Hand-over note after the visit to the rental firm. They hire out machines to precasters and house builders and want a floor-standing six-axis robot arm with a head that prints mortar. Each unit changes site every few weeks, is set up by a crew that has never seen it, and comes back caked and knocked. With their partner firms they'd take 1,000 a year.

**Work.** Reach is 3,100 mm from the swivel axis to the wrist. The flange must carry 125 kg to ISO 9409-1-125-6-M10, because they'll hang other tools on it. It must print all the way round, with no dead sector. The three main axes need at least 100°/s, and end stops that hold against the drives' peak torque.

**Mortar.** It comes through their own hose, DN32 and 55 mm outside, at 20 bar. Beads are flat-sided, 20 to 35 mm wide, and must stay square to the path round curves. The head must be emptied after a print without taking it apart.

**Site.** Supply is 400 V three-phase, 5 kW mean draw, and compressed air on a 3/8 inch coupling. Expect dust, spatter and splashing: IP54. Pump and control cabinet are separate.

**Moving.** A yard truck lifts it, with blades 150 by 60 mm set 950 mm apart between centres. All up it may weigh 2,000 kg and cover 1.4 m square of slab. Bolting down is allowed.

**Upkeep.** Leads to the head will wear, and their own fitters must be able to change them. After weeks without power the arm must still know where it stands, and they must be able to reset its zero themselves.

**Cost.** Works cost of 35,000 euros with the head, without the cabinet. We're a machine builder working from castings, bar and sheet. Two limits: our furnace takes no cast light alloys, and we can't hone gear teeth.

## Design

**Holding 125 kg three metres out**

I start at the shoulder, because reach and payload meet there. With the wrist stretched, the payload hangs about 3.0 m ahead of the shoulder: 125 × 9.81 × 3.0 = 3.7 kN·m. The arm and its print head bring that to about 10.3 kN·m, an estimate until castings are weighed.

The lengths follow from the reach. The shoulder sits 312 mm ahead of the swivel, the lower arm is 1,075 mm long, and the forearm runs 225 mm above the elbow and 1,730 mm out. Leaning 76° forward gives 312 + 1,075 × sin 76° + √(225² + 1,730²) = 3,100 mm.

A 5.5 kW servo giving 35 N·m through a 203:1 cycloidal reducer delivers 35 × 203 × 0.85 = 6.0 kN·m, well short of 10.3. I could buy a bigger motor and reducer. But then the shoulder is the only axis with that motor, and it burns current just to stand still, against the 5 kW. I take a spring balancer behind the shoulder instead. Three nested springs pull with 22 kN at full lean on a lever of 0.224 m, which is 4.9 kN·m, and leave the motor about 5.4. At 40° they give only 11.6 × 0.185 = 2.1. Now axes 1 to 3 share one motor, and the wrist axes share a 2 kW one. That helps the cost target, and the rental firm's spares shelf.

The lower arm is one-sided. A forked arm needs a second bearing, and its far leg would stand where the shoulder motor goes. The forearm runs in the swivel's own plane, so its weight acts within 100 mm of the shoulder reducer's bearings.

At the elbow I consider a pushrod from below. The forearm moves from 90° up to 86° down from square, and a parallelogram's lever almost vanishes at both ends of that. So the motor sits on the elbow: 81 × 76/36 = 171:1, limited by the reducer to 4.9 kN·m. The payload needs 125 × 9.81 × 1.945 = 2.4; forearm, wrist, rail and head add about 2 by estimate.

Base, turret and lower arm are ductile iron, which is stiff and cheap where mass costs little torque. From the elbow outward the castings are A356. The forearm tube is 172 mm across with 12 mm walls near its root, and the elbow's peak of 12 kN·m puts 53 MPa on it (12 × 10⁶ / 226,000 mm³). The foundry must deliver these castings in T6, because we can't treat them.

**A wrist without motors in the mortar**

Motors at the wrist would sit in the spatter, and three of them add 25.5 × 9.81 × 1.73 = 430 N·m at the elbow. I put them over the elbow and run three concentric shafts through the forearm. The gear pairs, 61:23, 56:28 and 51:33, all have 84 mm centres. The large gears shrink toward the motors, so each motor draws out with its pinion on.

Roll and bend give 890 N·m, the flange 530. Bend holds 125 kg up to 0.73 m from the wrist centre, against 0.215 m to the flange face; the flange axis holds it 0.43 m off centre. The print head takes a share of both. The price is whirling. The inner 18 mm bar would whirl at about 1,000 rpm and must run at 2,300. A bronze ring at mid-span halves the free length and raises that fourfold. The middle tube gets one too.

**All the way round, with cables inside**

The swivel covers ±185°. A fixed lug against a fixed stop can't allow more than a full turn. So a striker on the turret swings a toggle on the base onto one of two polyurethane buffers. Shoulder and elbow have plain pads, 50 mm across: 15,000 / 0.228 = 66 kN, or 34 MPa, at the shoulder, and 31 MPa at the elbow.

Power, signals and air rise through the hollow swivel reducer. The conduit runs 490 mm on the axis before it is held, so 185° twists the leads in it 380° a metre. The encoder cables are good for 400, which is a thin margin: they need a twisting test over their life, and a longer free run if they fail it.

Swivel drive is 37 × 112/24 = 173:1, limited to 3.9 kN·m by the reducer, with a peak of 9.8. At full reach I estimate 2,600 kg·m², so the peak brings it to 130°/s in about 0.6 s.

**The print head**

A round nozzle would need no steering, but lays round-sided beads. I choose an outlet of 28 by 24 mm and turn it with a seventh small servo through 72:20 teeth. One tip can't lay every width, so two more, with outlets 20 and 35 mm wide, stand screwed to the base plate. A rotary union above it keeps the hose from twisting. Nozzle, union and coupling stand up to 415 mm above the flange face, so they can't share the flange's axis with the wrist; they stand 378 mm to one side. Metal pieces in the mortar's path are stainless, since wet mortar attacks aluminium. A valve, a 3 bar regulator and a check valve blow the head empty.

The hose travels overhead on two posts. The leads to the head are a harness of their own, plugged inside a rail on the forearm, so a fitter changes only the loop that wears.

**Set down, bolted down, built up**

At full stretch the load tips forward with about 12 kN·m round the swivel axis, by estimate. A 1,200 mm plate gives back (1,714 + 125) × 9.81 × 0.6 = 10.8. It would tip, so eight M20 anchors take the difference. Their pull at the shoulder's 15 kN·m peak, and the slab this calls for, must be worked out before release. The swivel reducer's bearings are ordered for 20 kN·m.

Four fork pockets, 171 by 84 mm inside and 956 mm apart, are screwed to the base. With the weight shared equally each takes 4.2 kN, 213 mm outside its screws. That would bend a 20 mm foot at the screw holes to 189 MPa. S355 bears it, but not if two pockets carry everything. So the feet are 40 mm thick, which leaves 2 × 189 × (20/40)² = 94 MPa even then. The same 8.4 kN pulls each of a foot's two M16 screws with 8.4 × 242.5 / 29.5 / 2 = 35 kN, or 220 MPa, and the 5 mm weld under the pocket with 8.4 × 97.5 / 46 = 18 kN, or 34 MPa. The pocket's roof, held at its inner edge with no help from the other walls, would see 830 MPa if it were 7 mm thick. At 12 mm it sees 8,400 × 85.5 / (106 × 12² / 6) = 282, which S355 bears. The arm must be folded centrally before lifting, and that needs a lifting test.

At 1,000 a year, patterns and core boxes pay. Welded arms would cost fixture hours on every unit, and dies for metre-long pieces wouldn't pay back. Sand casting asks for draft, machining stock on every seat, and openings to clean the cores: the lower arm has two windows and a capped hole. The forearm grows lugs for clamping, which are milled off. Spur gears are hobbed and mitre gears milled from 16MnCr5, hardened and ground; the spur gears are then sent out for honing. Covers are laser-cut, and hoods and guards also bent. Motors, reducers, bearings and seals are bought.

Assembly starts with turret, swivel reducer and base. The lower arm follows with its reducer inside, screwed from the motor side before the motor goes on. The balancer is closed in a press and pinned on with the lower arm upright. The forearm and wrist are built on a bench, joined to the elbow and lifted on. Head, harnesses and guards come last, and the socket plate shuts the base. A lithium cell there keeps the encoders counting and is changed from outside. Every joint has pin holes for resetting zero.

**Against the brief**

- Reach: met, 3,100 mm at 76° lean.
- Payload: to be tested. The elbow needs 4.4 of 4.9 kN·m with the load's centre at the flange face. The shoulder's worst place is near 40° of lean: with head and 125 kg together, 4.4 + 5.9 × sin 40° / sin 76° − 2.1 = 6.2, just over its rated 6.0, so the balancer must pull harder there, or the load allowed beside the head must drop. With another tool in the head's place it should stay below, which only weighed masses can show. Flange: met, six M10 on a 125 mm circle and an 80 mm pilot.
- All round: met by the swivel, 370°; the hose's slack for that turn isn't drawn and has to be worked out.
- Speed: met, 130, 115 and 125°/s, with none of these three motors above 3,900 rpm.
- End stops: 34 and 31 MPa on the pads and about 20 on the swivel's buffers at peak torque, to be tested. Missed on the swivel at full speed: its stop absorbs the loaded arm at full reach only up to 45°/s; above that the controller must have braked first. That is my main compromise, and it stays open. At 130°/s the arm carries ½ × 2,600 × 2.27² = 6.7 kJ against the buffers' 0.8, so a safety-rated speed limit toward both ends, independent of the motion program, must cut the drive and set the brake in time. How early has to be worked out from the brake's torque before release, and also whether the brake, built for holding, bears the heat of such a stop. Shoulder and elbow need the same limit: their 12 mm pads take less than 66 kN × 12 mm = 0.8 kJ, and the payload alone brings 2.3 and 1.1.
- Bead: met at 20, 28 and 35 mm wide, and steered; widths between them need other tips.
- Mortar at 20 bar: union, hose end and sensor are rated 40 bar; the whole head is to be pressure-tested, and emptying tried with real mortar.
- Supply: 400 V and the 3/8 inch coupling are met; the 5 kW mean is to be measured.
- IP54: gear chambers, motors and plugs are sealed; base and balancer drain through open holes. To be tested.
- Moving: footprint met at 1.2 m square, and the blades fit. The mass is 1,714 kg by estimate, to be weighed; lifting is to be tested.
- Set-up: the two sockets differ in size, so they can't be swapped, but each slab needs new chemical anchors. To be tried with a crew new to it.
- Upkeep: met for the leads by the separate head harness, and for the position by the cell: 8.5 Ah at 1 mA is about 50 weeks. Resetting zero is not met yet: the holes are there, but not the swivel's pin and the gauges for the other joints.
- Cost: not costed; quotes and shop hours must be added up against the 35,000 euros before release. The balancer, the two shared motor sizes, iron below the elbow and sand casting serve it.

Two more limits remain with the controller: nothing mechanical keeps the head off the forearm, or stops the wrist axes before the head's leads pull tight.

The model lacks these two, the safety-rated speed limit, and the pin and gauges for resetting zero; the limits have to be set and the tools drawn before release.

design.py (build123d, millimetres) builds the pieces and their assembly, and ends with product, the parts list, where each made piece names the folder of its shop programs. Its other words: bodies: what moves as one, the first standing still; joins: how the copies of a body hold; joints: a tree, each at 0 in the pose drawn; loops: pins that close a linkage; couples: gears, screws, belts and cables; followers: pushed along until they touch; springs: their two ends; cables: drawn only; order: each copy with the way it comes from, and how far; show: about six seconds of the product at work; stands: false if it is held, hung or bolted down; mounted: what a wall, door or bench holds; pushed: stays until it is moved on; yearly: how many are made in a year; spec: the ratings, loads, sizes and flows of such a product; drives: what moves each axis; tools: tool points with their payload; harnesses: wires and cables with their ends, holds and runs, cut to length. Part 1 of 6:

FILE: design.py
"""Six-axis long-reach arm, 125 kg at 3,100 mm, dressed with a mortar print head."""
import functools
import math
from bisect import bisect
from collections import namedtuple
from itertools import accumulate

from build123d import *


# Machined features. way: the side the tool comes from; level: the finished face; spots: centres on the two other axes.
Facing = namedtuple("Facing", "way level spots d inner stock spigot", defaults=(0, 3.5, False))
Seat = namedtuple("Seat", "way level spots d depth cored fit lead_in", defaults=(0, False, True))
Drilled = namedtuple("Drilled", "way level spots d depth reamed beyond", defaults=(False, 1))  # beyond: how far the drill goes past the reamer
Tapped = namedtuple("Tapped", "way level spots d depth")
Pocket = namedtuple("Pocket", "way level spots wide high radius depth")
Tenon = namedtuple("Tenon", Pocket._fields)
Groove = namedtuple("Groove", "way level spots d inner depth")
# A spur gear: module, teeth, where they start and end, the blank's outside and inside as (diameter, z), its keyed bore.
Gear = namedtuple("Gear", "module teeth start end outside inside bore")
Mitre = namedtuple("Mitre", "module teeth face hub inside bore")
# A reducer stands on its case's flange, output toward +z. Screw circles are (count, radius, thread, first angle).
Reducer = namedtuple("Reducer", "name ratio kg flange thick body front spigot pilot back carrier out tail bore race case_screws carrier_screws")
Motor = namedtuple("Motor", "name kg square flange pilot circle screw length cap cap_high shaft shoulder end key end_screw")


def polar(radius, angle, centre=(0, 0)):
    return (centre[0] + radius * math.cos(math.radians(angle)), centre[1] + radius * math.sin(math.radians(angle)))


def ring(count, radius, start=0, centre=(0, 0)):
    return [polar(radius, start + 360 * k / count, centre) for k in range(count)]


def circle_of(screws, centre=(0, 0)):
    return ring(screws[0], screws[1], sum(screws[3:]), centre)


def shifted(spots, centres):
    return [(x + a, y + b) for a, b in centres for x, y in spots]


def corners(x, y, centre=(0, 0)):
    return [(centre[0] + a * x, centre[1] + b * y) for a, b in ((1, 1), (-1, 1), (-1, -1), (1, -1))]


def zero_hole(way, level, spot):
    """Each joint from the shoulder on has one on either side; a two-pin gauge enters both at the joint's zero, and the encoder is set there."""
    return Drilled(way, level, [spot], 6, 8, True, 0)


# ---- Standards
PITCH = {3: 0.5, 4: 0.7, 5: 0.8, 6: 1, 8: 1.25, 10: 1.5, 12: 1.75, 16: 2, 20: 2.5, 24: 3}  # ISO 261
CLEAR = {3: 3.4, 4: 4.5, 5: 5.5, 6: 6.6, 8: 9, 10: 11, 12: 13.5, 16: 17.5, 20: 22}  # ISO 273
HEAD = {3: (5.5, 2.5), 4: (7, 3), 5: (8.5, 4), 6: (10, 5), 8: (13, 6), 10: (16, 8), 12: (18, 10), 16: (24, 14), 20: (30, 17)}  # ISO 4762: head, socket
BEARINGS = {6003: (17, 35, 10), 6203: (17, 40, 12), 6206: (30, 62, 16), 6010: (50, 80, 16), 6824: (120, 150, 16), 16010: (50, 80, 10)}  # ISO 15
KEYS = {5: (5, 3, 2.3), 6: (6, 3.5, 2.8), 10: (8, 5, 3.3)}  # DIN 6885 by width: height, depth in the shaft, depth in the hub
KEY_FOR = {17: 5, 19: 6, 22: 6, 30: 5, 32: 10, 50: 5}  # 30 and 50 take a smaller key than the standard's, to spare the tubes' walls
WASHERS = {6: (22, 2), 8: (28, 3), 12: (44, 4)}  # DIN 440
SERRATED_WASHER, LUG_THICK = (6.4, 11, 0.7), 1.3  # DIN 6798 A, pressed flat: bore, outside, thickness; room for a ring lug
SUPPORT_RINGS = {17: (24, 1.5), 30: (42, 2.5), 50: (62, 3)}  # DIN 988 by bore: outside, thickness
SHIMS, SHIM = {17: 24, 30: 42, 50: 62, 63: 80}, 1  # DIN 988 by bore: outside; a pack is picked in steps of 0.05 to set a mesh or an end play
O_GROOVE = (3.2, 2.8)  # for a 2 mm cord: how far under the bore's diameter, and how wide
LEAD, FIT, STOCK, DRAFT = 0.5, 0.06, 3, 1.5
BACKLASH = 0.03  # off each tooth; the flanks are honed to this after hardening, which their programs don't list
MITRE_BACKLASH = 0.09  # off each tooth, so 0.18 in a pair; a shim pack behind each gear sets its mounting distance
TIGHT, SNUG = 0.02, 0.012  # interference of large and of small bearing seats; a pressed gear's bore is SNUG under size besides
MIDDLE = [(0, 0)]

# ---- Axes, and the pose
SHOULDER_OUT, SHOULDER_UP, LOWER_ARM, ELBOW_UP, FOREARM, HAND = 312, 670, 1075, 225, 1730, 215
BASE_YAW, LEAN, DIP, HEAD_YAW = 10, 22.5, 32, 15
SHOULDER, ELBOW, ROLL_AXIS = (-SHOULDER_OUT, SHOULDER_UP), (0, LOWER_ARM), (0, ELBOW_UP)
SWIVEL_RANGE, SHOULDER_RANGE, ELBOW_RANGE = (-185, 185), (-76, 60), (-86, 90)

# ---- End stops. A dog on the lower arm meets a polyurethane pad this many degrees past each end of a range; the drives' peak torques put 34 and 31 MPa on a pad
OVERRUN, STOP_PAD, DOG_WIDE = 1.5, (50, 12), 60
STOP_RADIUS, STOP_Y, DOG_ANGLE, ELBOW_STOP, ELBOW_STOP_Y = 228, 44, 123, 197, -164
SHOULDER_STOPS = [(DOG_ANGLE - end + side * OVERRUN, side) for end, side in zip(SHOULDER_RANGE, (1, -1))]  # where the dog then points, and on which side the pad lies
ELBOW_STOPS = [(270 + end + side * OVERRUN, side) for end, side in zip(ELBOW_RANGE, (-1, 1))]

# The swivel turns more than once round, so its striker swings a toggle over, onto one of two polyurethane buffers on the base. The drive's peak torque puts 20 MPa on a buffer.
# Pressed to half its height it takes 0.8 kJ, the loaded arm at full reach and 45 degrees a second; the controller brakes the axis before its limit
TOGGLE_AT, TOGGLE_SEAT, TOGGLE_THICK, TOGGLE_LONG, TOGGLE_HALF, TOGGLE_BORE = (395, 0), 220, 40, 135, 16, 32
BUFFER, BUFFER_PLATE, BUFFER_AT, BUFFER_LUG, BUFFER_SCREWS = (60, 40, 40), 10, 88, 35, ring(2, 18)
BUFFER_HOLES = [Drilled("-Z", -BUFFER_LUG, BUFFER_SCREWS, CLEAR[8], BUFFER_LUG + 1)]
STRIKER_TOP, STRIKER_THICK, STRIKER_HALF, STRIKER_SCREWS = 282, 40, 42, [(-297, 0), (-268, 23), (-268, -23)]
STRIKER_SEAT = Pocket("-Z", STRIKER_TOP - 12, [(-300, 0)], 96, 80, 9, 12)  # its walls take the blow from the striker's tenon, and the screws only hold it up
SWIVEL_PAST = SWIVEL_RANGE[1] + OVERRUN - 180
TOGGLE_SWING = 45 - SWIVEL_PAST  # a 45 degree flank of the striker then lies flat on it
STRIKER_POINT = sum(polar(TOGGLE_AT[0], -SWIVEL_PAST)) - TOGGLE_HALF * math.sqrt(2)
STRIKER = [(-x, side * y) for side in (1, -1) for x, y in [(250, STRIKER_HALF), (STRIKER_POINT - STRIKER_HALF, STRIKER_HALF), (STRIKER_POINT - 6, 6)][::side]]
STRIKER_CUTS = [Seat("-Z", 0, STRIKER_SCREWS, 20, 13), Drilled("-Z", 13, STRIKER_SCREWS, CLEAR[12], 28),
                Tenon("+Z", STRIKER_THICK, STRIKER_SEAT.spots, STRIKER_SEAT.wide - 0.1, STRIKER_SEAT.high - 0.1, STRIKER_SEAT.radius + 1, STRIKER_SEAT.depth + 2)]
TOGGLE = [(x, side * y, r) for side in (1, -1) for x, y, r in [(32, 32, 26), (-20, 32, 26), (-48, TOGGLE_HALF, 26), (-TOGGLE_LONG - TOGGLE_HALF, TOGGLE_HALF, 15)][::side]]
TOGGLE_CUTS = [Seat("+Z", TOGGLE_THICK, MIDDLE, TOGGLE_BORE, TOGGLE_THICK + 0.5, 0, True)]
TOGGLE_PIN = [(28 + 2 * TIGHT, -32), (28 + 2 * TIGHT, 0), (TOGGLE_BORE - 0.1, 0), (TOGGLE_BORE - 0.1, TOGGLE_THICK + 0.3), (46, TOGGLE_THICK + 0.3), (46, TOGGLE_THICK + 6)]

# The arm's motors are wound for 1.6 N m/A: at the shoulder's 3,890 rpm, the fastest of them, the back-EMF is 375 V
MAIN = Motor("AC servo motor 400 V 5.5 kW, 35 N m at 22 A, 4000 rpm at most, with 24 V brake, thermal protector, shaft seal and absolute encoder", 32, 174, 18, 114.3, 100, 12, 245, 100, 40, 32, 8, 58, 40, 12)
SMALL = Motor("AC servo motor 400 V 2 kW, 9.5 N m at 6 A, 4000 rpm at most, with 24 V brake, thermal protector, shaft seal and absolute encoder", 8.5, 110, 12, 95, 65, 8, 172, 58, 32, 22, 12, 61, 36, 8)
TINY = Motor("AC servo motor 400 V 0.75 kW, 2.4 N m at 1.8 A, with 24 V brake, thermal protector, shaft seal and absolute encoder", 3, 80, 10, 70, 45, 6, 112, 56, 34, 19, 5, 40, 25, 6)
R1 = Reducer("hollow cycloidal reducer 37:1, 3920 N m, tilting moment 20000 N m", 37, 90, 470, 30, 420, 95, 410, 12, 12, 360, 105, -3, 100, 24, (24, 221, 12, 7.5), (16, 150, 16))
R2 = Reducer("cycloidal reducer 203:1, 7000 N m, tilting moment 15000 N m", 203, 78, 395, 25, 342, 29, 342, 16, 75, 310, 39, 105, 58, 22, (24, 184, 12), (18, 135, 16))
R3 = Reducer("cycloidal reducer 81:1, 4900 N m, tilting moment 9000 N m", 81, 48, 325, 28, 276, 40, 276, 16, 55, 240, 47, 70, 44, 20, (20, 151, 12), (18, 100, 16))
R4 = Reducer("hollow cycloidal reducer 45:1, 900 N m, tilting moment 2400 N m", 45, 13, 222, 38, 184, 44, 180, 10, 24, 150, 60, 24, 72, 13, (12, 102, 8, 15), (12, 67, 8, 15))
R5 = Reducer("flat cycloidal reducer 59:1, 900 N m, tilting moment 1500 N m", 59, 7.5, 196, 16, 160, 40, 160, 8, 8, 124, 44, 8, 62, 11, (12, 89, 8), (10, 51, 8, 18))
R6 = Reducer("flat cycloidal reducer 53:1, 540 N m, tilting moment 1000 N m", 53, 5.5, 176, 16, 138, 30, 130, 12, 12, 112, 38, 12, 26, 10, (12, 78, 8, 15), (12, 49, 8, 15))
CARRIER_PINS, PIN, PIN_SUNK = {unit: ring(2, unit.carrier_screws[1]) for unit in (R4, R5)}, (8, 24), 14  # dowels between the screws, where a carrier meets the wrist body

# ---- Plates and base; z = 0 is the mounting face
FLOOR_PLATE, BASE_PLATE, BASE_SEAT = (1200, 1200, 25), (740, 780, 50), 48  # the seats of the base's four pads are milled in one plane after welding
ANCHORS = corners(530, 530) + corners(180, 530)
FOOT, FOOT_HIGH, BASE_TOP, BASE_ROOF = (690, 600), 32, 165, 132
BASE_UNDER = 8  # the raw underside, 6 clear of the raw base plate
BASE_RIBS, BASE_RIB = (45, -45), [(0, 20), (318, 20), (238, 156), (0, 156)]  # their angles, and the cone that bounds them
BASE_CONE = [(0, 10), (296, 10), (288, 36), (234, 140, 30), (232, BASE_TOP + STOCK, 4), (0, BASE_TOP + STOCK)]
BASE_ROOM = [(0, -24), (272, -24), (274, BASE_UNDER), (272, 30, 20), (220, BASE_ROOF - STOCK, 16), (95, BASE_ROOF - STOCK), (93, 195), (0, 195)]
BOX_REAR, BOX_WIDE, BOX_HIGH, BOX_WINDOW = 430, 304, 215, (226, 130)
BOX_MIDDLE = (0, 110)
BOX_FRONT, EARTH_BAR, EARTH_AT = 266, (150, 14, 12), (0, 165)  # the box's inner wall, and the earth bar on it
EARTH_SCREWS = ring(2, 68, 0, EARTH_AT)
# What comes down the cable tube drains out under the base. A cast wall shuts the connector box off from that room, and conduit and hose pass it in a sealed frame
BOX_WALL, TUNNEL_ROOF, ENTRY_AT, ENTRY_WINDOW = 23, 124, (0, 96), (104, 52)
ENTRY, ENTRY_BORES, ENTRY_SCREWS = (146, 76, 15), ((-12, 38), (30, 14)), corners(63, 26)
BASE_BOLTS, BASE_PINS = corners(305, 200) + corners(205, 265), [(-310, 110), (-310, -110)]
POCKET, POCKET_AT = (195, 108, 106, 12), (298, 478, 116)  # wide, high, long, wall
POCKET_FOOT, POCKET_SCREW_Y, POCKET_SCREW_PITCH = (150, 100, 40), 265, 44  # two pockets can carry the whole weight
SPARE_TIPS = [(-60, 348), (60, 348)]  # where the tips for other beads stand on the base plate
POCKET_SCREWS = [(x + s * POCKET_SCREW_PITCH / 2, y) for x, y in corners(POCKET_AT[0], POCKET_SCREW_Y) for s in (-1, 1)]
PANEL_SCREWS = corners(128, 77, BOX_MIDDLE) + [(0, BOX_MIDDLE[1] + s * 77) for s in (-1, 1)]
BASE_HOLD = corners(130, 283)  # holes for the milling fixture
ZERO_RADIUS, ZERO_LUGS, ZERO_LUG_TOP = 300, {"base": 140, "turret": 158}, 158  # a 10 mm pin drops through both lugs where the swivel's encoder is set
BASE_PADS, CLAMP_PITCH = corners(258, 230), 84


def clamp_screws(centre, angle):
    return ring(2, CLAMP_PITCH / 2, angle, centre)


BASE_JIG = [Drilled("+Z", FOOT_HIGH, BASE_HOLD, 9, 36), Tapped("+X", BOX_REAR + STOCK, PANEL_SCREWS, 6, 14), Tapped("+X", BOX_FRONT, EARTH_SCREWS, 6, 11), Tapped("+X", BOX_FRONT, shifted(ENTRY_SCREWS, [ENTRY_AT]), 6, 15),
            Drilled("+Z", FOOT_HIGH - 2, BASE_BOLTS, CLEAR[20], 34), Drilled("+Z", FOOT_HIGH - 2, BASE_PINS, 20, 31, True)]
BASE_CUTS = [
    Facing("-Z", 0, BASE_PADS, 206),
    Pocket("-Z", BASE_UNDER, [(-FOOT[0] / 2 - 11, 0)], 24, 110, 11, 16),  # where the gate was
    Seat("-Z", BASE_ROOF - STOCK, circle_of(R1.carrier_screws), 30, STOCK),
    Facing("+Z", BASE_TOP, MIDDLE, 472, 170),
    Seat("+Z", BASE_TOP, MIDDLE, R1.carrier, 5, 186, True),
    Drilled("+Z", BASE_TOP - 5, circle_of(R1.carrier_screws), CLEAR[16], 32),
    Facing("+Z", FOOT_HIGH, corners(POCKET_AT[0], POCKET_SCREW_Y), 130),
    Seat("+Z", FOOT_HIGH - 2, BASE_BOLTS, 42, 2),
    Tapped("+Z", FOOT_HIGH, POCKET_SCREWS, 16, 23),
    Drilled("+Z", ZERO_LUG_TOP, [polar(ZERO_RADIUS, ZERO_LUGS["base"])], 10, 14, True),
    Seat("+Z", TOGGLE_SEAT + STOCK, [TOGGLE_AT], 68, STOCK),
    Seat("+Z", TOGGLE_SEAT, [TOGGLE_AT], 28, 33, 0, True),
    Facing("+X", BOX_REAR, [BOX_MIDDLE], 372, 120),
    Pocket("+X", BOX_FRONT, [ENTRY_AT], 166, 88, 21, STOCK),
]

# ---- Turret; the arm points toward -x
TURRET_UNDER, TURRET_DECK, TURRET_HUB, SWIVEL_PAD = 265, 318, 352, 343
PLATTER = [(0, TURRET_UNDER - STOCK), (240, TURRET_UNDER - STOCK), (244, 270), (272, 270), (268, TURRET_DECK, 18), (205, TURRET_DECK + 2, 30), (160, 342, 30), (82, 344, 3), (76, TURRET_HUB + STOCK), (0, TURRET_HUB + STOCK)]
SWIVEL_ROOM = [(0, 240), (202, 240), (201, 282, 4), (152, 283, 4), (150, 320, 10), (95, 320, 3), (90, 312), (55, 312), (54, 380), (0, 380)]
TOWER = [(300, -135, 200, 74, 240, 2.6), (340, -85, 198, 80, 240, 3), (390, -12, 194, 85, 254, 3.4), (455, 23, 188, 88, 320, 3.5), (520, 23, 170, 92, 400, 3.5), (580, 23, 146, 100, 430, 3.5), (690, 24, 104, 128, 430, 3.5)]  # z, y0, y1, and how far ahead its back and front are
TOWER_WALL, TOWER_WINDOW = 20, (-175, 425)
TOWER_BEVEL = [(-450, 100), (-400, 100), (-354, 180), (-450, 180)]  # keeps the tower's front from running out to a feather edge beside the motor
RING_RADIUS, RING_IN, RING_BACK, RING_OUT = 170, 15, 62, 75
RING_ROOM, RING_RIM = 159, [(0, 22), (184, 22, 8), (182, 108, 10), (0, 108)]  # a deep rim round the motor's screws ties the ring to the tower's walls
BALANCER_Y, TRUNNION, EAR_GAP, EAR_THICK = -95, (385, 588), 157, 45
NEAR_EAR = [(-60, 272), (318, 272), (330, 440, 90), (474, 618, 52), (372, 660, 52), (110, 415, 160), (-60, 335, 20)]
FAR_EAR = [(165, 272), (318, 272), (330, 440, 90), (474, 618, 52), (372, 660, 52), (165, 420, 100)]
SWIVEL_MOTOR = polar(170, 72)
STOP_LUG, STOP_LUG_Y = 44, (19, 72)
TURRET_CLAMPS = [((-5, -128), 390, -20), ((-112, -212), 382, -90)]  # centre, top of its post, angle
TOWER_PAD, TOWER_CLIP, TURRET_GUARD_SCREWS = -84, (70, 440), [(-15, 331), (25, 331)]
RISER_TOP, RISER_PAD = 690, -104  # where a bracket on the tower's back holds the harness over the swivel's axis
BRACKET_AT = (72, RISER_TOP)
BRACKET_SCREWS = ring(2, 17, 0, BRACKET_AT)
STRIKER_LUG = [(x, side * y, r) for side in (1, -1) for x, y, r in [(-240, 66, 0), (-288, 58, 16), (-334, 14, 12)][::side]]
TURRET_EARTH, EARTH_BOSS = (-60, 140), 348
EAR_RIBS = [(180, 388), (180, 422)]
TURRET_GREASE = [(-56, 100), (120, -40)]  # inlet and outlet
TURRET_HOLD = [(290, -200), (290, 20), (-234, -104), (192, 172)]  # holes for the milling fixture
EAR_FACES = {"-Y": BALANCER_Y - EAR_GAP - EAR_THICK, "+Y": BALANCER_Y + EAR_GAP + EAR_THICK}
TRUNNION_SUNK = 8
TURRET_JIG = [
    Drilled("+Z", TURRET_DECK + 4, TURRET_HOLD, 9, 60),
    Tapped("+X", TOWER_PAD, [TOWER_CLIP], 6, 11),
    Tapped("+X", RISER_PAD, BRACKET_SCREWS, 6, 11),
    Tapped("+Z", EARTH_BOSS, [TURRET_EARTH], 6, 11),
    Tapped("-Y", EAR_FACES["-Y"], TURRET_GUARD_SCREWS, 6, 13),
    Tapped("+Z", 343, TURRET_GREASE, 8, 27),
    zero_hole("-X", SHOULDER[0] - RING_RIM[1][0], (40, SHOULDER[1])),
]
STOP_HOLE = [Tapped("+Z", 0, MIDDLE, 10, 19)]
RING_BACK_FACE = Facing("+Y", RING_BACK, [SHOULDER], 316, 234, 3.5, True)
TURRET_CUTS = [
    Facing("-Z", TURRET_UNDER, MIDDLE, 490, 390, 6),
    Pocket("-Z", 270, [(150, EAR_FACES["-Y"] - 11)], 110, 24, 11, 16),  # where the gate was
    Seat("-Z", TURRET_UNDER, MIDDLE, R1.spigot, 14, 398, True),
    Seat("-Z", 312, MIDDLE, 150 - TIGHT, 20, 108, True),
    Seat("-Z", 332, MIDDLE, 138, 2, 108),
    Tapped("-Z", TURRET_UNDER, circle_of(R1.case_screws), 12, 23),
    STRIKER_SEAT,
    Tapped("-Z", STRIKER_TOP, STRIKER_SCREWS, 12, 21),
    Drilled("-Z", 270, [polar(ZERO_RADIUS, ZERO_LUGS["turret"])], 10, 17, True),
    Facing("+Z", TURRET_HUB, MIDDLE, 160, 100),
    Seat("+Z", TURRET_HUB, MIDDLE, 120, 12, 108, True),
    Pocket("+Z", TURRET_HUB, [SWIVEL_MOTOR], 190, 190, 21, TURRET_HUB - SWIVEL_PAD),
    Seat("+Z", SWIVEL_PAD, [SWIVEL_MOTOR], MAIN.pilot, 5, 72, True),
    Tapped("+Z", SWIVEL_PAD, ring(4, MAIN.circle, 45, SWIVEL_MOTOR), 12, 20),
    *[cut for centre, top, angle in TURRET_CLAMPS for cut in (Facing("+Z", top, [centre], 112), Tapped("+Z", top, clamp_screws(centre, angle), 6, 13))],
    Facing("-Y", RING_IN, [SHOULDER], 346, 290),
    Seat("-Y", RING_IN, [SHOULDER], R2.carrier, 4, 66, True),
    Facing("+Y", RING_OUT, [SHOULDER], 232, 60),
    Seat("+Y", RING_OUT, [SHOULDER], MAIN.pilot, 5, 66, True),
    Tapped("+Y", RING_OUT, ring(4, MAIN.circle, 45, SHOULDER), 12, 20),
    Seat("+Y", RING_OUT - 5, [SHOULDER], 80, 16, 66, True),
    Drilled("+Y", RING_BACK, circle_of(R2.carrier_screws, SHOULDER), CLEAR[16], 45),
    *[cut for way, level in EAR_FACES.items() for floor in [level - int(way[0] + "1") * TRUNNION_SUNK] for cut in (
        Seat(way, level, [TRUNNION], 86, TRUNNION_SUNK, 40), Seat(way, floor, [TRUNNION], 46, 39, 40, True), Tapped(way, floor, ring(4, 33, 45, TRUNNION), 8, 15))],
]

# ---- Lower arm; z runs from the shoulder to the elbow
HUB_FACE, HUB_OUT, BOSS_FACE, BOSS_OUT, BOSS_FLOOR, BOSS_RECESS = -20, -175, -258, -340, -312, 236
HUB = [(0, -168), (92, -164, 10), (100, -148, 4), (112, -148, 4), (119, HUB_OUT, 6), (178, HUB_OUT + 3, 26), (200, -52, 30), (201, HUB_FACE + STOCK), (0, HUB_FACE + STOCK)]
HUB_ROOM = [(0, -132), (161, -132, 6), (168, -95), (168, 10), (0, 10)]
BOSS = [(0, BOSS_OUT - 2), (152, BOSS_OUT + 1, 12), (157, BOSS_FACE + STOCK), (0, BOSS_FACE + STOCK)]
BOSS_ROOM = [(0, -296), (76, -296, 12), (82, -230), (0, -230)]
BEAM = [(30, -158, -34, -158, 166, 3.5), (110, -168, -31, -150, 184, 3.5), (200, -212, -32, -138, 186, 3.8), (330, -243, -42, -122, 178, 4), (575, -268, -82, -100, 168, 4),
        (780, -298, -140, -106, 158, 4), (900, -321, -190, -124, 150, 4), (1000, -331, -250, -134, 140, 4), (1060, -331, -268, -135, 137, 4)]  # z, y0, y1, and how far ahead its back and front are
BEAM_WALL = 13
CORE_WINDOWS = [(330, -30), (680, -86)]  # z, and the face's y
WINDOW_SCREWS, CRANK_RADIUS = ring(4, 54, 45), 225
CRANK = polar(CRANK_RADIUS, math.degrees(math.atan2(TRUNNION[1] - SHOULDER[1], TRUNNION[0] - SHOULDER[0])))  # in line with the trunnions when the arm is upright
CLEVIS_GAP, CLEVIS_WIDE = 44, 110
CRANK_FACE = BALANCER_Y - CLEVIS_WIDE / 2 + 2
GUARD_AT, GUARD_FACE = (-40, 545), -284
ARM_CLAMPS = [((25, 190), -226, 20), ((-40, 485), GUARD_FACE, 0), ((-40, 605), GUARD_FACE, 0), ((-25, 845), -325, -15)]  # centre, the pad's face, angle
ARM_PADS = [(120, 76), (160, 36), (160, 36), (112, 60)]
GUARD_ROWS = (60, 105)  # of screws, from the guard's middle
GUARD_HOLES = [spot for row in GUARD_ROWS for spot in corners(70, row)]
GUARD_SCREWS = shifted(GUARD_HOLES, [GUARD_AT])
HUB_GREASE, ELBOW_OUTLET = ring(2, 72, 270), (0, LOWER_ARM + 42)  # the shoulder's inlet and outlet, the elbow's outlet
ARM_CAP, ARM_CAP_FACE, ARM_EARTH = (-27, 283), -226, (-5, GUARD_AT[1])  # a capped hole for shaking out the core
ARM_BOSSES = [((-105, 195), -214), ((-116, 300), -238)]  # centre and face; tapped for the user's equipment
ARM_JIG = [Tapped("-Y", -165, HUB_GREASE, 8, 10), Drilled("-Y", -165, HUB_GREASE, 6.75, 36), *[Tapped("-Y", face, [centre], 8, 12) for centre, face in ARM_BOSSES],
           zero_hole("-X", -198, (-60, 0)), zero_hole("+X", 156, (-275, LOWER_ARM))]
ARM_CUTS = [
    Facing("+Y", HUB_FACE, MIDDLE, 404, 320),
    Seat("+Y", HUB_FACE, MIDDLE, R2.spigot, 18, 334, True),
    Tapped("+Y", HUB_FACE, circle_of(R2.case_screws), 12, 23),
    Facing("+Y", BOSS_FACE, [ELBOW], 330, 140),
    Seat("+Y", BOSS_FACE, [ELBOW], R3.carrier, 4, 148, True),
    *[cut for z, y in CORE_WINDOWS for cut in (Facing("+Y", y, [(0, z)], 136, 70), Tapped("+Y", y, shifted(WINDOW_SCREWS, [(0, z)]), 6, 11))],
    Facing("-Y", BOSS_OUT + 2, [ELBOW], 316, 226, 7),
    Seat("-Y", BOSS_OUT + 2, [ELBOW], BOSS_RECESS, BOSS_FLOOR - BOSS_OUT - 4, BOSS_RECESS - 2 * STOCK),
    Seat("-Y", BOSS_FLOOR - 2 * STOCK, [ELBOW], BOSS_RECESS, 2 * STOCK),
    Drilled("-Y", BOSS_FLOOR, circle_of(R3.carrier_screws, ELBOW), CLEAR[16], 52),
    Tapped("-Y", BOSS_FLOOR, [ELBOW_OUTLET], 8, 19),
    *[cut for (centre, face, angle), (wide, _) in zip(ARM_CLAMPS, ARM_PADS) for cut in (Facing("-Y", face, [centre], wide + 26, 0, 6), Tapped("-Y", face, clamp_screws(centre, angle), 6, 13))],
    Seat("-Y", GUARD_FACE - 6, GUARD_SCREWS[4:], 34, 6),
    Tapped("-Y", GUARD_FACE, [*GUARD_SCREWS, ARM_EARTH], 6, 13),
    Seat("-Y", ARM_CAP_FACE - 15, [ARM_CAP], 60, 15),
    Seat("-Y", ARM_CAP_FACE, [ARM_CAP], 50, 15, 0, True),
    Seat("-Y", CRANK_FACE - 4, [CRANK], 72, 4, 34),
    Seat("-Y", CRANK_FACE, [CRANK], 40, CLEVIS_WIDE, 34, True),
    Tapped("-Y", CRANK_FACE, ring(3, 28, 0, CRANK), 6, 12),
]

# ---- Elbow housing; its origin is on axis 3, and the forearm points toward -x
DRUM_FACE, ELBOW_PAD = -215, -66
DRUM = [(0, ELBOW_PAD - 2), (150, ELBOW_PAD - 2, 22), (153, -166, 8), (170, -176, 6), (171, DRUM_FACE), (170, DRUM_FACE - STOCK), (0, DRUM_FACE - STOCK)]
DRUM_ROOM = [(0, -80), (132, -80, 14), (135, -150), (135, -250), (0, -250)]
ELBOW_MOTOR = polar(140, 205)
GEARBOX_FRONT, GEARBOX_REAR = -262, -150
GEARBOX = [(-122, 80, 30), (70, 80, 30), (122, 170, 60), (122, 344, 28), (-122, 344, 28)]
GEARBOX_ROOM, GEARBOX_INSIDE = [(-108, 94, 20), (62, 94, 20), (108, 174, 48), (108, 330, 16), (-108, 330, 16)], (-234, -167)
# A closed neck joins drum and gearbox, and a cheek carries its outer wall up the gearbox's side
ELBOW_NECK, ELBOW_NECK_Y = [(-252, 60, 20), (-252, 198), (20, 198, 40), (104, 104), (-100, 14)], (-148, ELBOW_PAD - 3)
ELBOW_CHEEK, ELBOW_CHEEK_Y = [(-210, 62), (-178, 130, 30), (-246, 172, 16), (-246, 312, 34), (-142, 312, 34), (-20, 204, 60), (30, 196, 40), (118, 100), (-100, 24)], (-188, -121.5)
ELBOW_NECK_ROOM, ELBOW_NECK_INSIDE = [(-148, 70), (-148, 178, 10), (14, 178, 20), (46, 146, 4), (-10, 150, 4), (-20, 110), (-70, 60)], (-166, -93)
ELBOW_CHEEK_ROOM, ELBOW_CHEEK_INSIDE = [(-182, 74, 6), (-158, 144, 20), (-226, 186, 10), (-226, 292, 16), (-150, 292, 16), (-30, 176, 10), (-100, 48)], (-169, -142)
ELBOW_FOOT_ROOM, ELBOW_FOOT_INSIDE = [(-206, 62, 6), (-206, 82, 6), (-100, 82), (-100, 40), (-126, 40)], (-136, -88)
ELBOW_LUG, ELBOW_LUG_Y = 56, (-190, -136)  # the two lugs that carry the elbow's stop pads
WRIST_SPUR = 84  # between centres
WRIST_MOTORS = {axis: polar(WRIST_SPUR, angle, ROLL_AXIS) for axis, angle in (("roll", 270), ("bend", 45), ("flange", 135))}
FOREARM_SCREWS = ring(12, 104, 270, ROLL_AXIS)[1:]
FOREARM_SPIGOT, ELBOW_CLAMP, GEARBOX_CLIP, GEARBOX_EARTH, GEARBOX_EYE = 130, (-200, 202), (-160, -10), (-160, 24), (-205, 80)
ELBOW_GREASE = [((70, -60), ELBOW_PAD - 2), ((-215, 210), 122), ((-215, 295), 122)]  # the elbow's inlet, the wrist gearbox's inlet and outlet
DRUM_HOLD, GEARBOX_HOLD = [polar(163, angle) for angle in (261, 297, 333, 351)], [(ELBOW_CLAMP[0] - 3, ELBOW_CLAMP[1]), (112, 194)]  # holes for the milling fixture
ELBOW_JIG = [Drilled("-Y", DRUM_FACE - STOCK, DRUM_HOLD, CLEAR[6], 50), Drilled("-X", GEARBOX_FRONT - STOCK, GEARBOX_HOLD[:1], CLEAR[6], 26), Drilled("-X", GEARBOX_FRONT - STOCK, GEARBOX_HOLD[1:], 8.5, 119),
             *[Tapped("+Y", face, [centre], 8, 17) for centre, face in ELBOW_GREASE], Tapped("-Z", GEARBOX[0][1], [GEARBOX_CLIP, GEARBOX_EARTH], 6, 9),
             Tapped("+Z", GEARBOX[-1][1], [GEARBOX_EYE], 10, 20), zero_hole("+X", 171, (DRUM_FACE + 12, 0))]
ELBOW_CUTS = [
    Facing("-Y", DRUM_FACE, MIDDLE, 350, 260),
    Seat("-Y", DRUM_FACE, MIDDLE, R3.spigot, 18, 268, True),
    Tapped("-Y", DRUM_FACE, circle_of(R3.case_screws), 12, 25),
    Facing("+Y", ELBOW_PAD, [ELBOW_MOTOR], 246, 90),
    Seat("+Y", ELBOW_PAD, [ELBOW_MOTOR], MAIN.pilot, 5, 100, True),
    Tapped("+Y", ELBOW_PAD, ring(4, MAIN.circle, 45, ELBOW_MOTOR), 12, 20),
    Facing("-X", GEARBOX_FRONT, [ROLL_AXIS], 372, 110),
    Facing("-X", GEARBOX_FRONT, [ELBOW_CLAMP], 150),
    Tapped("-X", GEARBOX_FRONT, clamp_screws(ELBOW_CLAMP, 90), 6, 13),
    Seat("-X", GEARBOX_FRONT, [ROLL_AXIS], FOREARM_SPIGOT, 29, 122, True),
    Tapped("-X", GEARBOX_FRONT, FOREARM_SCREWS, 10, 21),
    Seat("+X", GEARBOX_REAR + STOCK, list(WRIST_MOTORS.values()), 74, 22),
    Pocket("+X", GEARBOX_REAR + STOCK, list(WRIST_MOTORS.values()), 120, 120, 21, STOCK),
    Seat("+X", GEARBOX_REAR, list(WRIST_MOTORS.values()), SMALL.pilot, 5, 74, True),
    Tapped("+X", GEARBOX_REAR, [spot for centre in WRIST_MOTORS.values() for spot in ring(4, SMALL.circle, 45, centre)], 8, 20),
]

# ---- Forearm; z runs from its root toward the wrist
ROLL_CASE = 300  # from the wrist centre to the forearm's end
TUBE_LONG, ROOT_FLANGE = FOREARM + GEARBOX_FRONT - ROLL_CASE, 22
BULKHEAD, ROLL_GREASE = TUBE_LONG - 30, [(way, side * 110, (0, TUBE_LONG - 18)) for way, side in (("+Y", 1), ("-Y", -1))]  # the wall that closes the roll reducer's grease chamber, and its inlet and outlet
TUBE = [(0, -11), (68, -11), (69, -STOCK), (116, -STOCK), (116, ROOT_FLANGE + STOCK), (93, ROOT_FLANGE + STOCK), (93, 90, 100), (86, 150, 100), (85, 700), (80, 1020), (85, 1024, 3), (85, 1105, 50), (110, 1140, 10), (110, TUBE_LONG + STOCK), (0, TUBE_LONG + STOCK)]
TUBE_ROOM = [(0, -40), (34, -40), (34, 24, 4), (78, 40, 20), (80, 85, 100), (74, 150, 100), (73, 700), (67, BULKHEAD - 22, 16), (39, BULKHEAD - 18), (39, BULKHEAD), (86, BULKHEAD, 4), (86, 1200), (0, 1200)]
DECKS, PAD_HIGH, PAD_SCREWS = (185, 925), 100, (30, 50)
ROOT_BACK = Facing("+Z", ROOT_FLANGE, MIDDLE, 240, 188, 6)
TUBE_JIG = [cut for way, level, centre in ROLL_GREASE for cut in (Tapped(way, level, [centre], 8, 10), Drilled(way, level, [centre], 6.75, 26))] + [zero_hole("+X", 110, (0, TUBE_LONG - 12))]
# Lugs are cast on each flange, by which the casting is bolted down while its other end is cut; they are then milled off
TUBE_LUGS, LUG_BOLT = {"root": (11, (90, 270), 40), "wrist": (TUBE_LONG - 11, (45, 135, 225, 315), 60)}, 125  # middle, angles, width
LUG_HOLES = {end: Drilled("+Z", z + 8, [centre for angle in angles for centre in ring(2, wide / 4, angle + 90, polar(LUG_BOLT, angle))], 9, 17) for end, (z, angles, wide) in TUBE_LUGS.items()}
LUGS_OFF = Facing("+Z", TUBE_LONG - 20, MIDDLE, 301, 221, 18, True)
TUBE_CUTS = [
    Facing("-Z", -8, MIDDLE, 142, 60),
    Facing("-Z", 0, MIDDLE, 240, FOREARM_SPIGOT - FIT, 9, True),
    Seat("-Z", -8, MIDDLE, 80 - TIGHT, 25, 68, True),
    Drilled("-Z", 0, ring(12, 104, 180)[1:], CLEAR[10], 26),
    Facing("+Z", TUBE_LONG, MIDDLE, 228, 160),
    Seat("+Z", TUBE_LONG, MIDDLE, R4.spigot, 12, 170, True),
    Seat("+Z", BULKHEAD, MIDDLE, 90, 12, 78, True),
    Tapped("+Z", TUBE_LONG, circle_of(R4.case_screws), 8, 19),
    Facing("+X", PAD_HIGH, [(0, z) for z in DECKS], 170),
    Pocket("+X", 21, ring(2, 128.2, 0, (0, TUBE_LUGS["root"][0])), 24, 42, 11, 42),
    Tapped("+X", PAD_HIGH, [spot for z in DECKS for spot in corners(*PAD_SCREWS, (0, z))], 8, 14),
]

# ---- Wrist body; the origin is the wrist centre, +x toward the elbow
WRIST_FACE, WRIST_FLANGE, NECK_SHOULDER = ROLL_CASE - R4.out, 196, 74
NECK = [(0, 0), (50, 0), (50, 150, 80), (58, WRIST_FLANGE - STOCK), (81, WRIST_FLANGE - STOCK), (82, WRIST_FACE + 4 + STOCK), (0, WRIST_FACE + 4 + STOCK)]
NECK_SEAT, BARREL_SEAT = (56, 134), -40  # floor and mouth of the stem gear's bearing seat; floor of the cheek bearing's
NECK_ROOM = [(0, 0), (34, 0), (34, NECK_SEAT[1] - 8), (41.5, NECK_SEAT[1]), (41.5, 280), (0, 280)]
BARREL_NEAR, BARREL_FAR = -60, 50
BARREL = [(0, BARREL_NEAR - STOCK), (55, BARREL_NEAR - STOCK), (56, 8, 10), (62, 20, 6), (62, BARREL_FAR + STOCK), (0, BARREL_FAR + STOCK)]
BARREL_ROOM = [(0, -90), (36, -90), (36, BARREL_SEAT + 5), (43, BARREL_SEAT + 6, 2), (43, 41, 2), (36, 44), (36, 80), (0, 80)]
WRIST_BACK = Facing("-X", WRIST_FLANGE, MIDDLE, 170, 118, 6)
WRIST_JIG = [zero_hole("+Z", 82, (WRIST_FACE - 10, 0)), zero_hole("+Z", 55, (0, BARREL_NEAR + 10))]
WRIST_CUTS = [
    Facing("+X", WRIST_FACE + 4, MIDDLE, 170, 70),
    Seat("+X", WRIST_FACE + 4, MIDDLE, R4.carrier, 4, 82, True),
    Seat("+X", NECK_SEAT[1], MIDDLE, NECK_SHOULDER, 116, 68),
    Seat("+X", NECK_SEAT[1], MIDDLE, 80, NECK_SEAT[1] - NECK_SEAT[0], NECK_SHOULDER, True, False),
    Drilled("+X", WRIST_FACE, circle_of(R4.carrier_screws), CLEAR[8], 46),
    Drilled("+X", WRIST_FACE, CARRIER_PINS[R4], PIN[0], PIN_SUNK, True),
    Facing("+Y", BARREL_FAR, MIDDLE, 128, 60),
    Seat("+Y", BARREL_FAR, MIDDLE, 80, 10, 71, True),
    Tapped("+Y", BARREL_FAR, circle_of(R5.carrier_screws), 8, 22),
    Drilled("+Y", BARREL_FAR, CARRIER_PINS[R5], PIN[0], PIN_SUNK, True),
    Facing("-Y", BARREL_NEAR, MIDDLE, 116, 60),
    Seat("-Y", BARREL_NEAR, MIDDLE, 80 - TIGHT, BARREL_SEAT - BARREL_NEAR, 71, True),
]

# ---- Bend housing; the origin is the wrist centre, the flange toward -z
DISC_OUT, DISC_FLOOR, DISC_MOUTH = 104, 78, 200
DISC = [(0, 52), (86, 53, 3), (92, 60, 3), (112, 61, 6), (113, DISC_OUT + STOCK), (0, DISC_OUT + STOCK)]
DISC_ROOM = [(0, 40), (77, 40), (77, DISC_FLOOR + STOCK), (97, DISC_FLOOR + STOCK), (97, 130), (0, 130)]
CHEEK_IN, CHEEK_FLOOR, CHEEK_OUT = -62, -84, -120
CHEEK = [(-61, -145, 8), (0, -146), (61, -145, 8), (61, 30, 25), (27, 66, 25), (0, 67), (-27, 66, 25), (-61, 30, 25)]
LAY_DROP, NOSE_FACE = 106, -160
NOSE = [(0, -90), (36, -90, 10), (90, -128, 12), (91, NOSE_FACE - STOCK), (0, NOSE_FACE - STOCK)]
QUILLS, IDLER, IDLER_PILOT = [(0, 0), (0, -LAY_DROP)], (0, -LAY_DROP / 2), 28
QUILL_SCREWS = corners(34, 10)
CHEEK_SCREWS = [(s * 53, z) for s in (-1, 1) for z in (-132, -80, -28, 24)] + [(s * 22, 55) for s in (-1, 1)]
DISC_SCREWS, DISC_HOLD = ring(8, 106.5, 22.5), ring(4, 106.5)[:3]
CHEEK_POCKET = Pocket("-Y", CHEEK_OUT, [(0, -52)], 92, 172, 16, CHEEK_FLOOR - CHEEK_OUT)
BEND_JIG = [zero_hole("-X", CHEEK[0][0], (CHEEK_IN - 12, 0)), zero_hole("-X", -91, (0, NOSE_FACE + 10))]
BEND_CUTS = [
    Facing("+Y", DISC_OUT, MIDDLE, 232, 180),
    Seat("+Y", DISC_OUT, MIDDLE, DISC_MOUTH, DISC_OUT - DISC_FLOOR, 152),
    Seat("+Y", DISC_FLOOR, MIDDLE, R5.body, 27, 152, True),
    Tapped("+Y", DISC_FLOOR, circle_of(R5.case_screws), 8, 19),
    Tapped("+Y", DISC_OUT, DISC_SCREWS, 5, 12),
    Drilled("+Y", DISC_OUT, DISC_HOLD, 5.5, 46),  # for the milling fixture
    Facing("-Y", CHEEK_OUT, [(0, -40)], 250),
    CHEEK_POCKET,
    Seat("-Y", CHEEK_FLOOR, QUILLS[:1], 56, 24, 48, True),
    Seat("-Y", CHEEK_FLOOR, QUILLS[1:], 56, 74, 48, True),
    Seat("-Y", CHEEK_FLOOR, [IDLER], IDLER_PILOT, 15, 0, True),
    Tapped("-Y", CHEEK_FLOOR, shifted(QUILL_SCREWS, [*QUILLS, IDLER]), 6, 13),
    Tapped("-Y", CHEEK_OUT, CHEEK_SCREWS, 5, 12),
    Facing("-Z", NOSE_FACE, MIDDLE, 190, 100),
    Seat("-Z", NOSE_FACE, MIDDLE, 60, 48, 52),
    Seat("-Z", NOSE_FACE, MIDDLE, R6.spigot, 14, 56, True),
    Tapped("-Z", NOSE_FACE, circle_of(R6.case_screws), 8, 16),
]

# ---- Balancer; the origin lies between the trunnions, z along the rod
SHELL_MOUTH, SHELL_SQUARE, SHELL_FLANGE, END_PLATE = 300, 300, 48, 30
SHELL = [(0, -182), (151, -182, 24), (152, -48, 3), (145, -42, 3), (145, 275), (0, 275)]
SHELL_ROOM = [(0, -168), (132, -168, 6), (132, 340), (0, 340)]
SHELL_SCREWS, SHELL_VENTS, SHELL_BOSS = corners(116, 116), ring(6, 105), 155
SHELL_PORT_AT, SHELL_PORT_JIG = (-45, 152, -70), [Tapped("+Z", 0, MIDDLE, 8, 10), Drilled("+Z", 0, MIDDLE, 6.75, 22)]  # angle, radius and z of the plugged hole through which the springs are greased
SHELL_JIG = [Drilled("-Z", -182, SHELL_VENTS, 9, 20), Tapped("-Z", -182, ring(2, 60, 90), 16, 19), Tapped("+Z", SHELL_MOUTH + STOCK, SHELL_SCREWS, 16, 32)]  # the two in the bottom take jack screws
SHELL_CUTS = [
    Facing("+Z", SHELL_MOUTH, MIDDLE, 390, 250),
    *[cut for way, side in (("+Y", 1), ("-Y", -1)) for cut in (Facing(way, side * SHELL_BOSS, MIDDLE, 92), Seat(way, side * SHELL_BOSS, MIDDLE, 42, 27), Seat(way, side * SHELL_BOSS, MIDDLE, 47, 20, 42, True))],
]
PISTON_FACE, PISTON_THICK, EYE_SHANK, EYE_RADIUS, ROD_D = -615, 22, 85, 34, 40  # from the crank pin
ROD_END = PISTON_FACE + 12
# Wire, outside, active coils, free length, hand. Together 6 kN upright and 22 kN at full lean, where the wires see 590 to 610 MPa
SPRINGS = {"outer": (22, 256, 5.75, 534, "right"), "middle": (19, 200, 7.75, 510, "left"), "inner": (15, 150, 10.5, 505, "right")}
# Each spring stands in a seat of its own at both ends, 6 clear of the next
SPRING_SUNK, SPRING_SEATS = 8, [(outside + 2, outside - 2 * wire - 2) for wire, outside, *_ in SPRINGS.values()]
PISTON = ([(SPRING_SEATS[0][0], -PISTON_THICK), (SPRING_SEATS[0][0], 0), (SPRING_SEATS[0][1], 0), (SPRING_SEATS[0][1], SPRING_SUNK), (64, SPRING_SUNK), (64, 20)],
          [(32, -PISTON_THICK), (32, -1), (22, -1), (22, 12), (ROD_D + FIT, 12), (ROD_D + FIT, 20)])
PISTON_JIG = [Drilled("+Z", SPRING_SUNK, ring(4, 45, 45), 9, PISTON_THICK + SPRING_SUNK + 1)]  # they let the air through, and hold it for milling
PISTON_CUTS = [Groove("+Z", SPRING_SUNK, MIDDLE, *seat, SPRING_SUNK) for seat in SPRING_SEATS[1:]]
BUSH = ([(50 + 2 * TIGHT, -45), (50 + 2 * TIGHT, 0), (64, 0), (64, 12)], [(ROD_D + 0.1, -45), (ROD_D + 0.1, 5), (50, 5), (50, 12)])
END_PLATE_HOLD = ring(4, 45, 45)
END_PLATE_JIG = [Drilled("+Z", END_PLATE, SHELL_SCREWS, CLEAR[16], END_PLATE + 1), Drilled("+Z", END_PLATE, END_PLATE_HOLD, 9, END_PLATE + 1)]
END_PLATE_CUTS = [Seat("+Z", END_PLATE, MIDDLE, 50, END_PLATE + 0.5, 0, True), *[Groove("-Z", 0, MIDDLE, *seat, SPRING_SUNK) for seat in SPRING_SEATS]]
ROD_JIG = [Tapped("+Z", -EYE_SHANK, MIDDLE, 20, 40), Tapped("-Z", ROD_END, MIDDLE, 20, 38)]
EYE = [(-24, -EYE_SHANK), (24, -EYE_SHANK), (EYE_RADIUS, -22, 30), (EYE_RADIUS, EYE_RADIUS, EYE_RADIUS), (-EYE_RADIUS, EYE_RADIUS, EYE_RADIUS), (-EYE_RADIUS, -22, 30)]
EYE_WIDE = 40
EYE_CUTS = [Seat("+Z", EYE_WIDE, MIDDLE, 47, EYE_WIDE + 0.5, 0, True), Tapped("-Y", -EYE_SHANK, [(0, EYE_WIDE / 2)], 20, 40)]
PIN_HEAD, TRUNNION_SEAT = 8, EAR_GAP + EAR_THICK - TRUNNION_SUNK
TRUNNION_PIN = [(39.97, SHELL_BOSS - 22 - TRUNNION_SEAT), (39.97, SHELL_BOSS + 0.3 - TRUNNION_SEAT), (46 - FIT, SHELL_BOSS + 0.3 - TRUNNION_SEAT), (46 - FIT, 0), (84, 0), (84, PIN_HEAD)]
CRANK_PIN = [(39.97, 2 - CLEVIS_WIDE), (39.97, 0), (70, 0), (70, PIN_HEAD)]


def grease_ways(way, *levels):
    """From a nipple in a pin's head to each needle bearing, on the side that carries no load."""
    return [Tapped("+Z", PIN_HEAD, MIDDLE, 8, 8), Drilled("+Z", PIN_HEAD, MIDDLE, 6.75, PIN_HEAD + 3 - min(levels)), Drilled(way, int(way[0] + "20"), [(0, z) for z in levels], 3, 19)]


TRUNNION_JIG = [Drilled("+Z", PIN_HEAD, ring(4, 33, 45), CLEAR[8], 9), *grease_ways("-X", SHELL_BOSS - 10 - TRUNNION_SEAT)]
CRANK_JIG = [Drilled("+Z", PIN_HEAD, ring(3, 28), CLEAR[6], 9), *grease_ways("+X", *(CRANK_FACE - BALANCER_Y + side * 10 for side in (-1, 1)))]


# ---- Gears, shafts and quills. A pinion's z counts from its motor's face, a wrist piece's from the wrist centre.
def spur(module, teeth, start, end, bore, before=(), after=(), inside=None, under=0, lead=0):
    """lead: the chamfer on the ends of the teeth that go into mesh first."""
    tip = module * (teeth + 2)
    outside = [*before, (tip, start), *[(tip, end - lead)] * (lead > 0), (tip - 2 * lead, end), *after]
    return Gear(module, teeth, start, end, outside, inside or [(bore - under, outside[0][1]), (bore - under, outside[-1][1])], bore)


CENTRE_GEAR = spur(2.5, 112, 285, 309, 0, after=[(128, 309), (128, 316), (120 + TIGHT, 316), (120 + TIGHT, 332)], inside=[(190, 285), (190, 288), (106, 288), (106, 332)])
CENTRE_SCREWS, CENTRE_HOLD, GUIDE_SCREWS = ring(6, 82), ring(6, 115, 30), ring(4, 62, 45)
CENTRE_GEAR_JIG = [Drilled("+Z", CENTRE_GEAR.end, CENTRE_HOLD, 9, 25)]  # they also let the grease through
CENTRE_GEAR_CUTS = [Seat("+Z", 309, CENTRE_SCREWS, 15, 9), Drilled("+Z", 300, CENTRE_SCREWS, CLEAR[8], 13)]
SWIVEL_PINION = spur(2.5, 24, 31, 59, 32, before=[(50, 8), (50, 31)])
ELBOW_PINION = spur(2.5, 36, 31, 59, 32, before=[(50, 8), (50, 31)])
ELBOW_GEAR, ELBOW_KEY = spur(2.5, 76, -115, -90, 32, after=[(56, -90), (56, -72)]), (-93, 40)
# The three gears get smaller toward the motors, so that each pinion passes those of the other axes with 1 to spare
ROLL_PINION = spur(2, 23, 72, 88, 22, before=[(36, 12), (36, 72)], lead=1)
WRIST_PINION = spur(2, 28, 38, 54, 22, before=[(36, 12), (36, 38)], after=[(36, 54), (36, 62)], lead=1)
FLANGE_PINION = spur(2, 33, 20, 36, 22, before=[(36, 12), (36, 20)], after=[(36, 36), (36, 62)], lead=1)
# The bend and flange shafts are located at the wrist; their rear bearings slide in the mouths of the roll gear and the bend gear
ROLL_GEAR = spur(2, 61, 1493, 1507, 50, before=[(59, 1467), (59, 1470), (74, 1470), (74, 1493)], inside=[(50 - SNUG, 1467), (50 - SNUG, 1490), (62, 1490), (62, 1507)])
BEND_GEAR = spur(2, 56, 1527, 1541, 30, before=[(39, 1507), (39, 1509), (52, 1509), (52, 1527)], inside=[(30 - SNUG, 1507), (30 - SNUG, 1527), (40, 1527), (40, 1541)])
FLANGE_GEAR = spur(2, 51, 1545, 1559, 17, before=[(34, 1542), (34, 1545)], under=SNUG)
CROSS_GEAR = spur(2, 20, 100, 113, 17, before=[(30, 93), (30, 100)], under=SNUG)
IDLER_GEAR = spur(2, 33, 100, 112, 0, before=[(50, 97), (50, 100)], inside=[(35, 97), (35, 100), (40 - SNUG, 100), (40 - SNUG, 112)])
NOZZLE_GEAR = spur(2, 72, 44, 57, 50, after=[(66, 57), (66, 63), (59, 63), (59, 66)], under=SNUG)
NOZZLE_PINION = spur(2, 20, 38, 51, 19, before=[(32, 5), (32, 38)])
SMALL_MITRE = Mitre(3, 15, 9, [(32, 28), (32, 38)], [(17 - SNUG, 21), (17 - SNUG, 38)], 17)
LARGE_MITRE = Mitre(3, 23, 11, [(58, 39.5), (58, 72)], [(40, 31), (40, 51), (30 - SNUG, 51), (30 - SNUG, 72)], 30)
# Its mate has a long stem, which runs in two bearings and carries the flange shaft in two more
STEM_MITRE = LARGE_MITRE._replace(hub=[(58, 39.5), (58, NECK_SEAT[0] - SHIM), (50 + TIGHT, NECK_SEAT[0] - SHIM), (50 + TIGHT, 122)],
                                  inside=[(40 - SNUG, 31), (40 - SNUG, 51), (35, 51), (35, 101), (30 - SNUG, 101), (30 - SNUG, 122)])
STEM_BEARINGS = (NECK_SEAT[0], STEM_MITRE.hub[-1][1] - BEARINGS[6010][2])

# The three drive shafts: journal, bore, ends, where the ground journals stop, and the keys' middles and lengths
Shaft = namedtuple("Shaft", "d bore ends journals keys")
ROLL_SHAFT = Shaft(50, 39, (280, 1487), (348, 1448), [(304, 32), (1477, 16)])
BEND_SHAFT = Shaft(30, 21, (102.5, 1526.5), (STEM_MITRE.hub[-1][1], 1488.5), [(113, 16), (1517, 16)])
FLANGE_SHAFT = Shaft(17, 0, (21, 1558.5), (99.5, 1527.5), [(30, 14), (1550, 14)])
SHAFT_LEAD = (0.7, 1.2)  # a 30 degree lead-in at each end: deep, long
FLANGE_SHAFT_JIG = [Tapped("+Z", FLANGE_SHAFT.ends[1], MIDDLE, 6, 15)]
# A sharp-edged support ring against each step gives the bearing a full shoulder
ROLL_BEARING, BEND_BEARING, FLANGE_BEARING = (shaft.journals[1] + SUPPORT_RINGS[shaft.d][1] for shaft in (ROLL_SHAFT, BEND_SHAFT, FLANGE_SHAFT))
NEST_BEARING, NEST_REAR = SMALL_MITRE.hub[-1][1] + SHIM, FLANGE_SHAFT.journals[0] - SUPPORT_RINGS[17][1] - BEARINGS[6003][2]


def spacer(bore, outside, *ends):
    return [(outside, z) for z in ends], [(bore, z) for z in ends]


NEST_SPACER, STEM_SPACER = spacer(17.1, 22, NEST_BEARING + BEARINGS[6203][2], NEST_REAR), spacer(50.1, 58, STEM_BEARINGS[0] + BEARINGS[6010][2], STEM_BEARINGS[1])
# The two inner shafts run at up to 2,300 and 1,770 rpm, and would whirl at 990 and 2,200. A greased ring at mid-span steadies each in the tube round it, which raises that fourfold.
STEADY_SPAN, STEADY_PLAY = (775, 805), 0.35
CROSS_SHAFT, CROSS_KEYS = [(17 + SNUG, 21), (17 + SNUG, 51), (22, 51), (22, 80), (17 + SNUG, 80), (17 + SNUG, 113)], [(30, 14), (103, 14)]
# The bend reducer alone locates the bend housing: the cheek's bearing slides on the quill's nose, 1 short of its shoulder. A shaft seal runs on the quill, and an O-ring seals it in the cheek
QUILL = ([(50 - SNUG, 39), (50 - SNUG, 51), (53.5, 51), (56 - TIGHT, 53.5), (56 - TIGHT, 84), (84, 84), (84, 92)],
         [(40, 39), (40, 51), (35, 51), (35, 80 - FIT), (40, 80 - FIT), (40, 92)])  # the standing outer rings slide in
QUILL_SEAL = (56, 72)  # bore, z
QUILL_CUTS = [Pocket("+Z", 92, [(0, s * 40) for s in (-1, 1)], 90, 23, 9, 9), Drilled("+Z", 92, QUILL_SCREWS, CLEAR[6], 9)]
# Both tooth forces add on the idler, to 3.1 kN and 68 N m on the stud's flange at the peak torque; its four screws hold it down to 450 N m
IDLER_STUD = [(IDLER_PILOT + 2 * TIGHT, 70), (IDLER_PILOT + 2 * TIGHT, 84), (84, 84), (84, 92), (23, 92), (23, IDLER_GEAR.start), (17, IDLER_GEAR.start), (17, IDLER_GEAR.end - 0.2)]
IDLER_STUD_CUTS = [Pocket("+Z", 92, [(0, s * 34.5) for s in (-1, 1)], 90, 23, 9, 9), QUILL_CUTS[1], Tapped("+Z", IDLER_STUD[-1][1], MIDDLE, 6, 12)]
NECK_SLEEVE = spacer(72, 79.8, STEM_MITRE.hub[-1][1] + SHIM, WRIST_FACE)  # the shim pack before it sets the stem's end play
CABLE_TUBE = ([(140, 152), (140, 160), (100 - FIT, 160), (100 - FIT, 358)], [(86, 152), (86, 358)])
CABLE_TUBE_JIG = [Drilled("-Z", 152, GUIDE_SCREWS, CLEAR[6], 9)]
TUBE_MOUTH = ([(86 + 0.1, -16), (86 + 0.1, 0), (98, 0), (98, 8)], [(84, -16), (78, -6), (78, 0), (82, 5), (90, 8)])  # acetal, in each end of the cable tube
TOOL_FLANGE = ([(160, -20), (160, 0)], [(R6.carrier, -20), (R6.carrier, -17), (40, -17), (40, -8), (80, -8), (80, 0)])  # ISO 9409-1-125-6-M10
CENTRING_RING = ([(60 + TIGHT, -8), (60 + TIGHT, 0), (80 - TIGHT, 0), (80 - TIGHT, 7)], [(48, -8), (48, 7)])
TOOL_CIRCLE, TOOL_HOLD = 62.5, corners(60, 35)
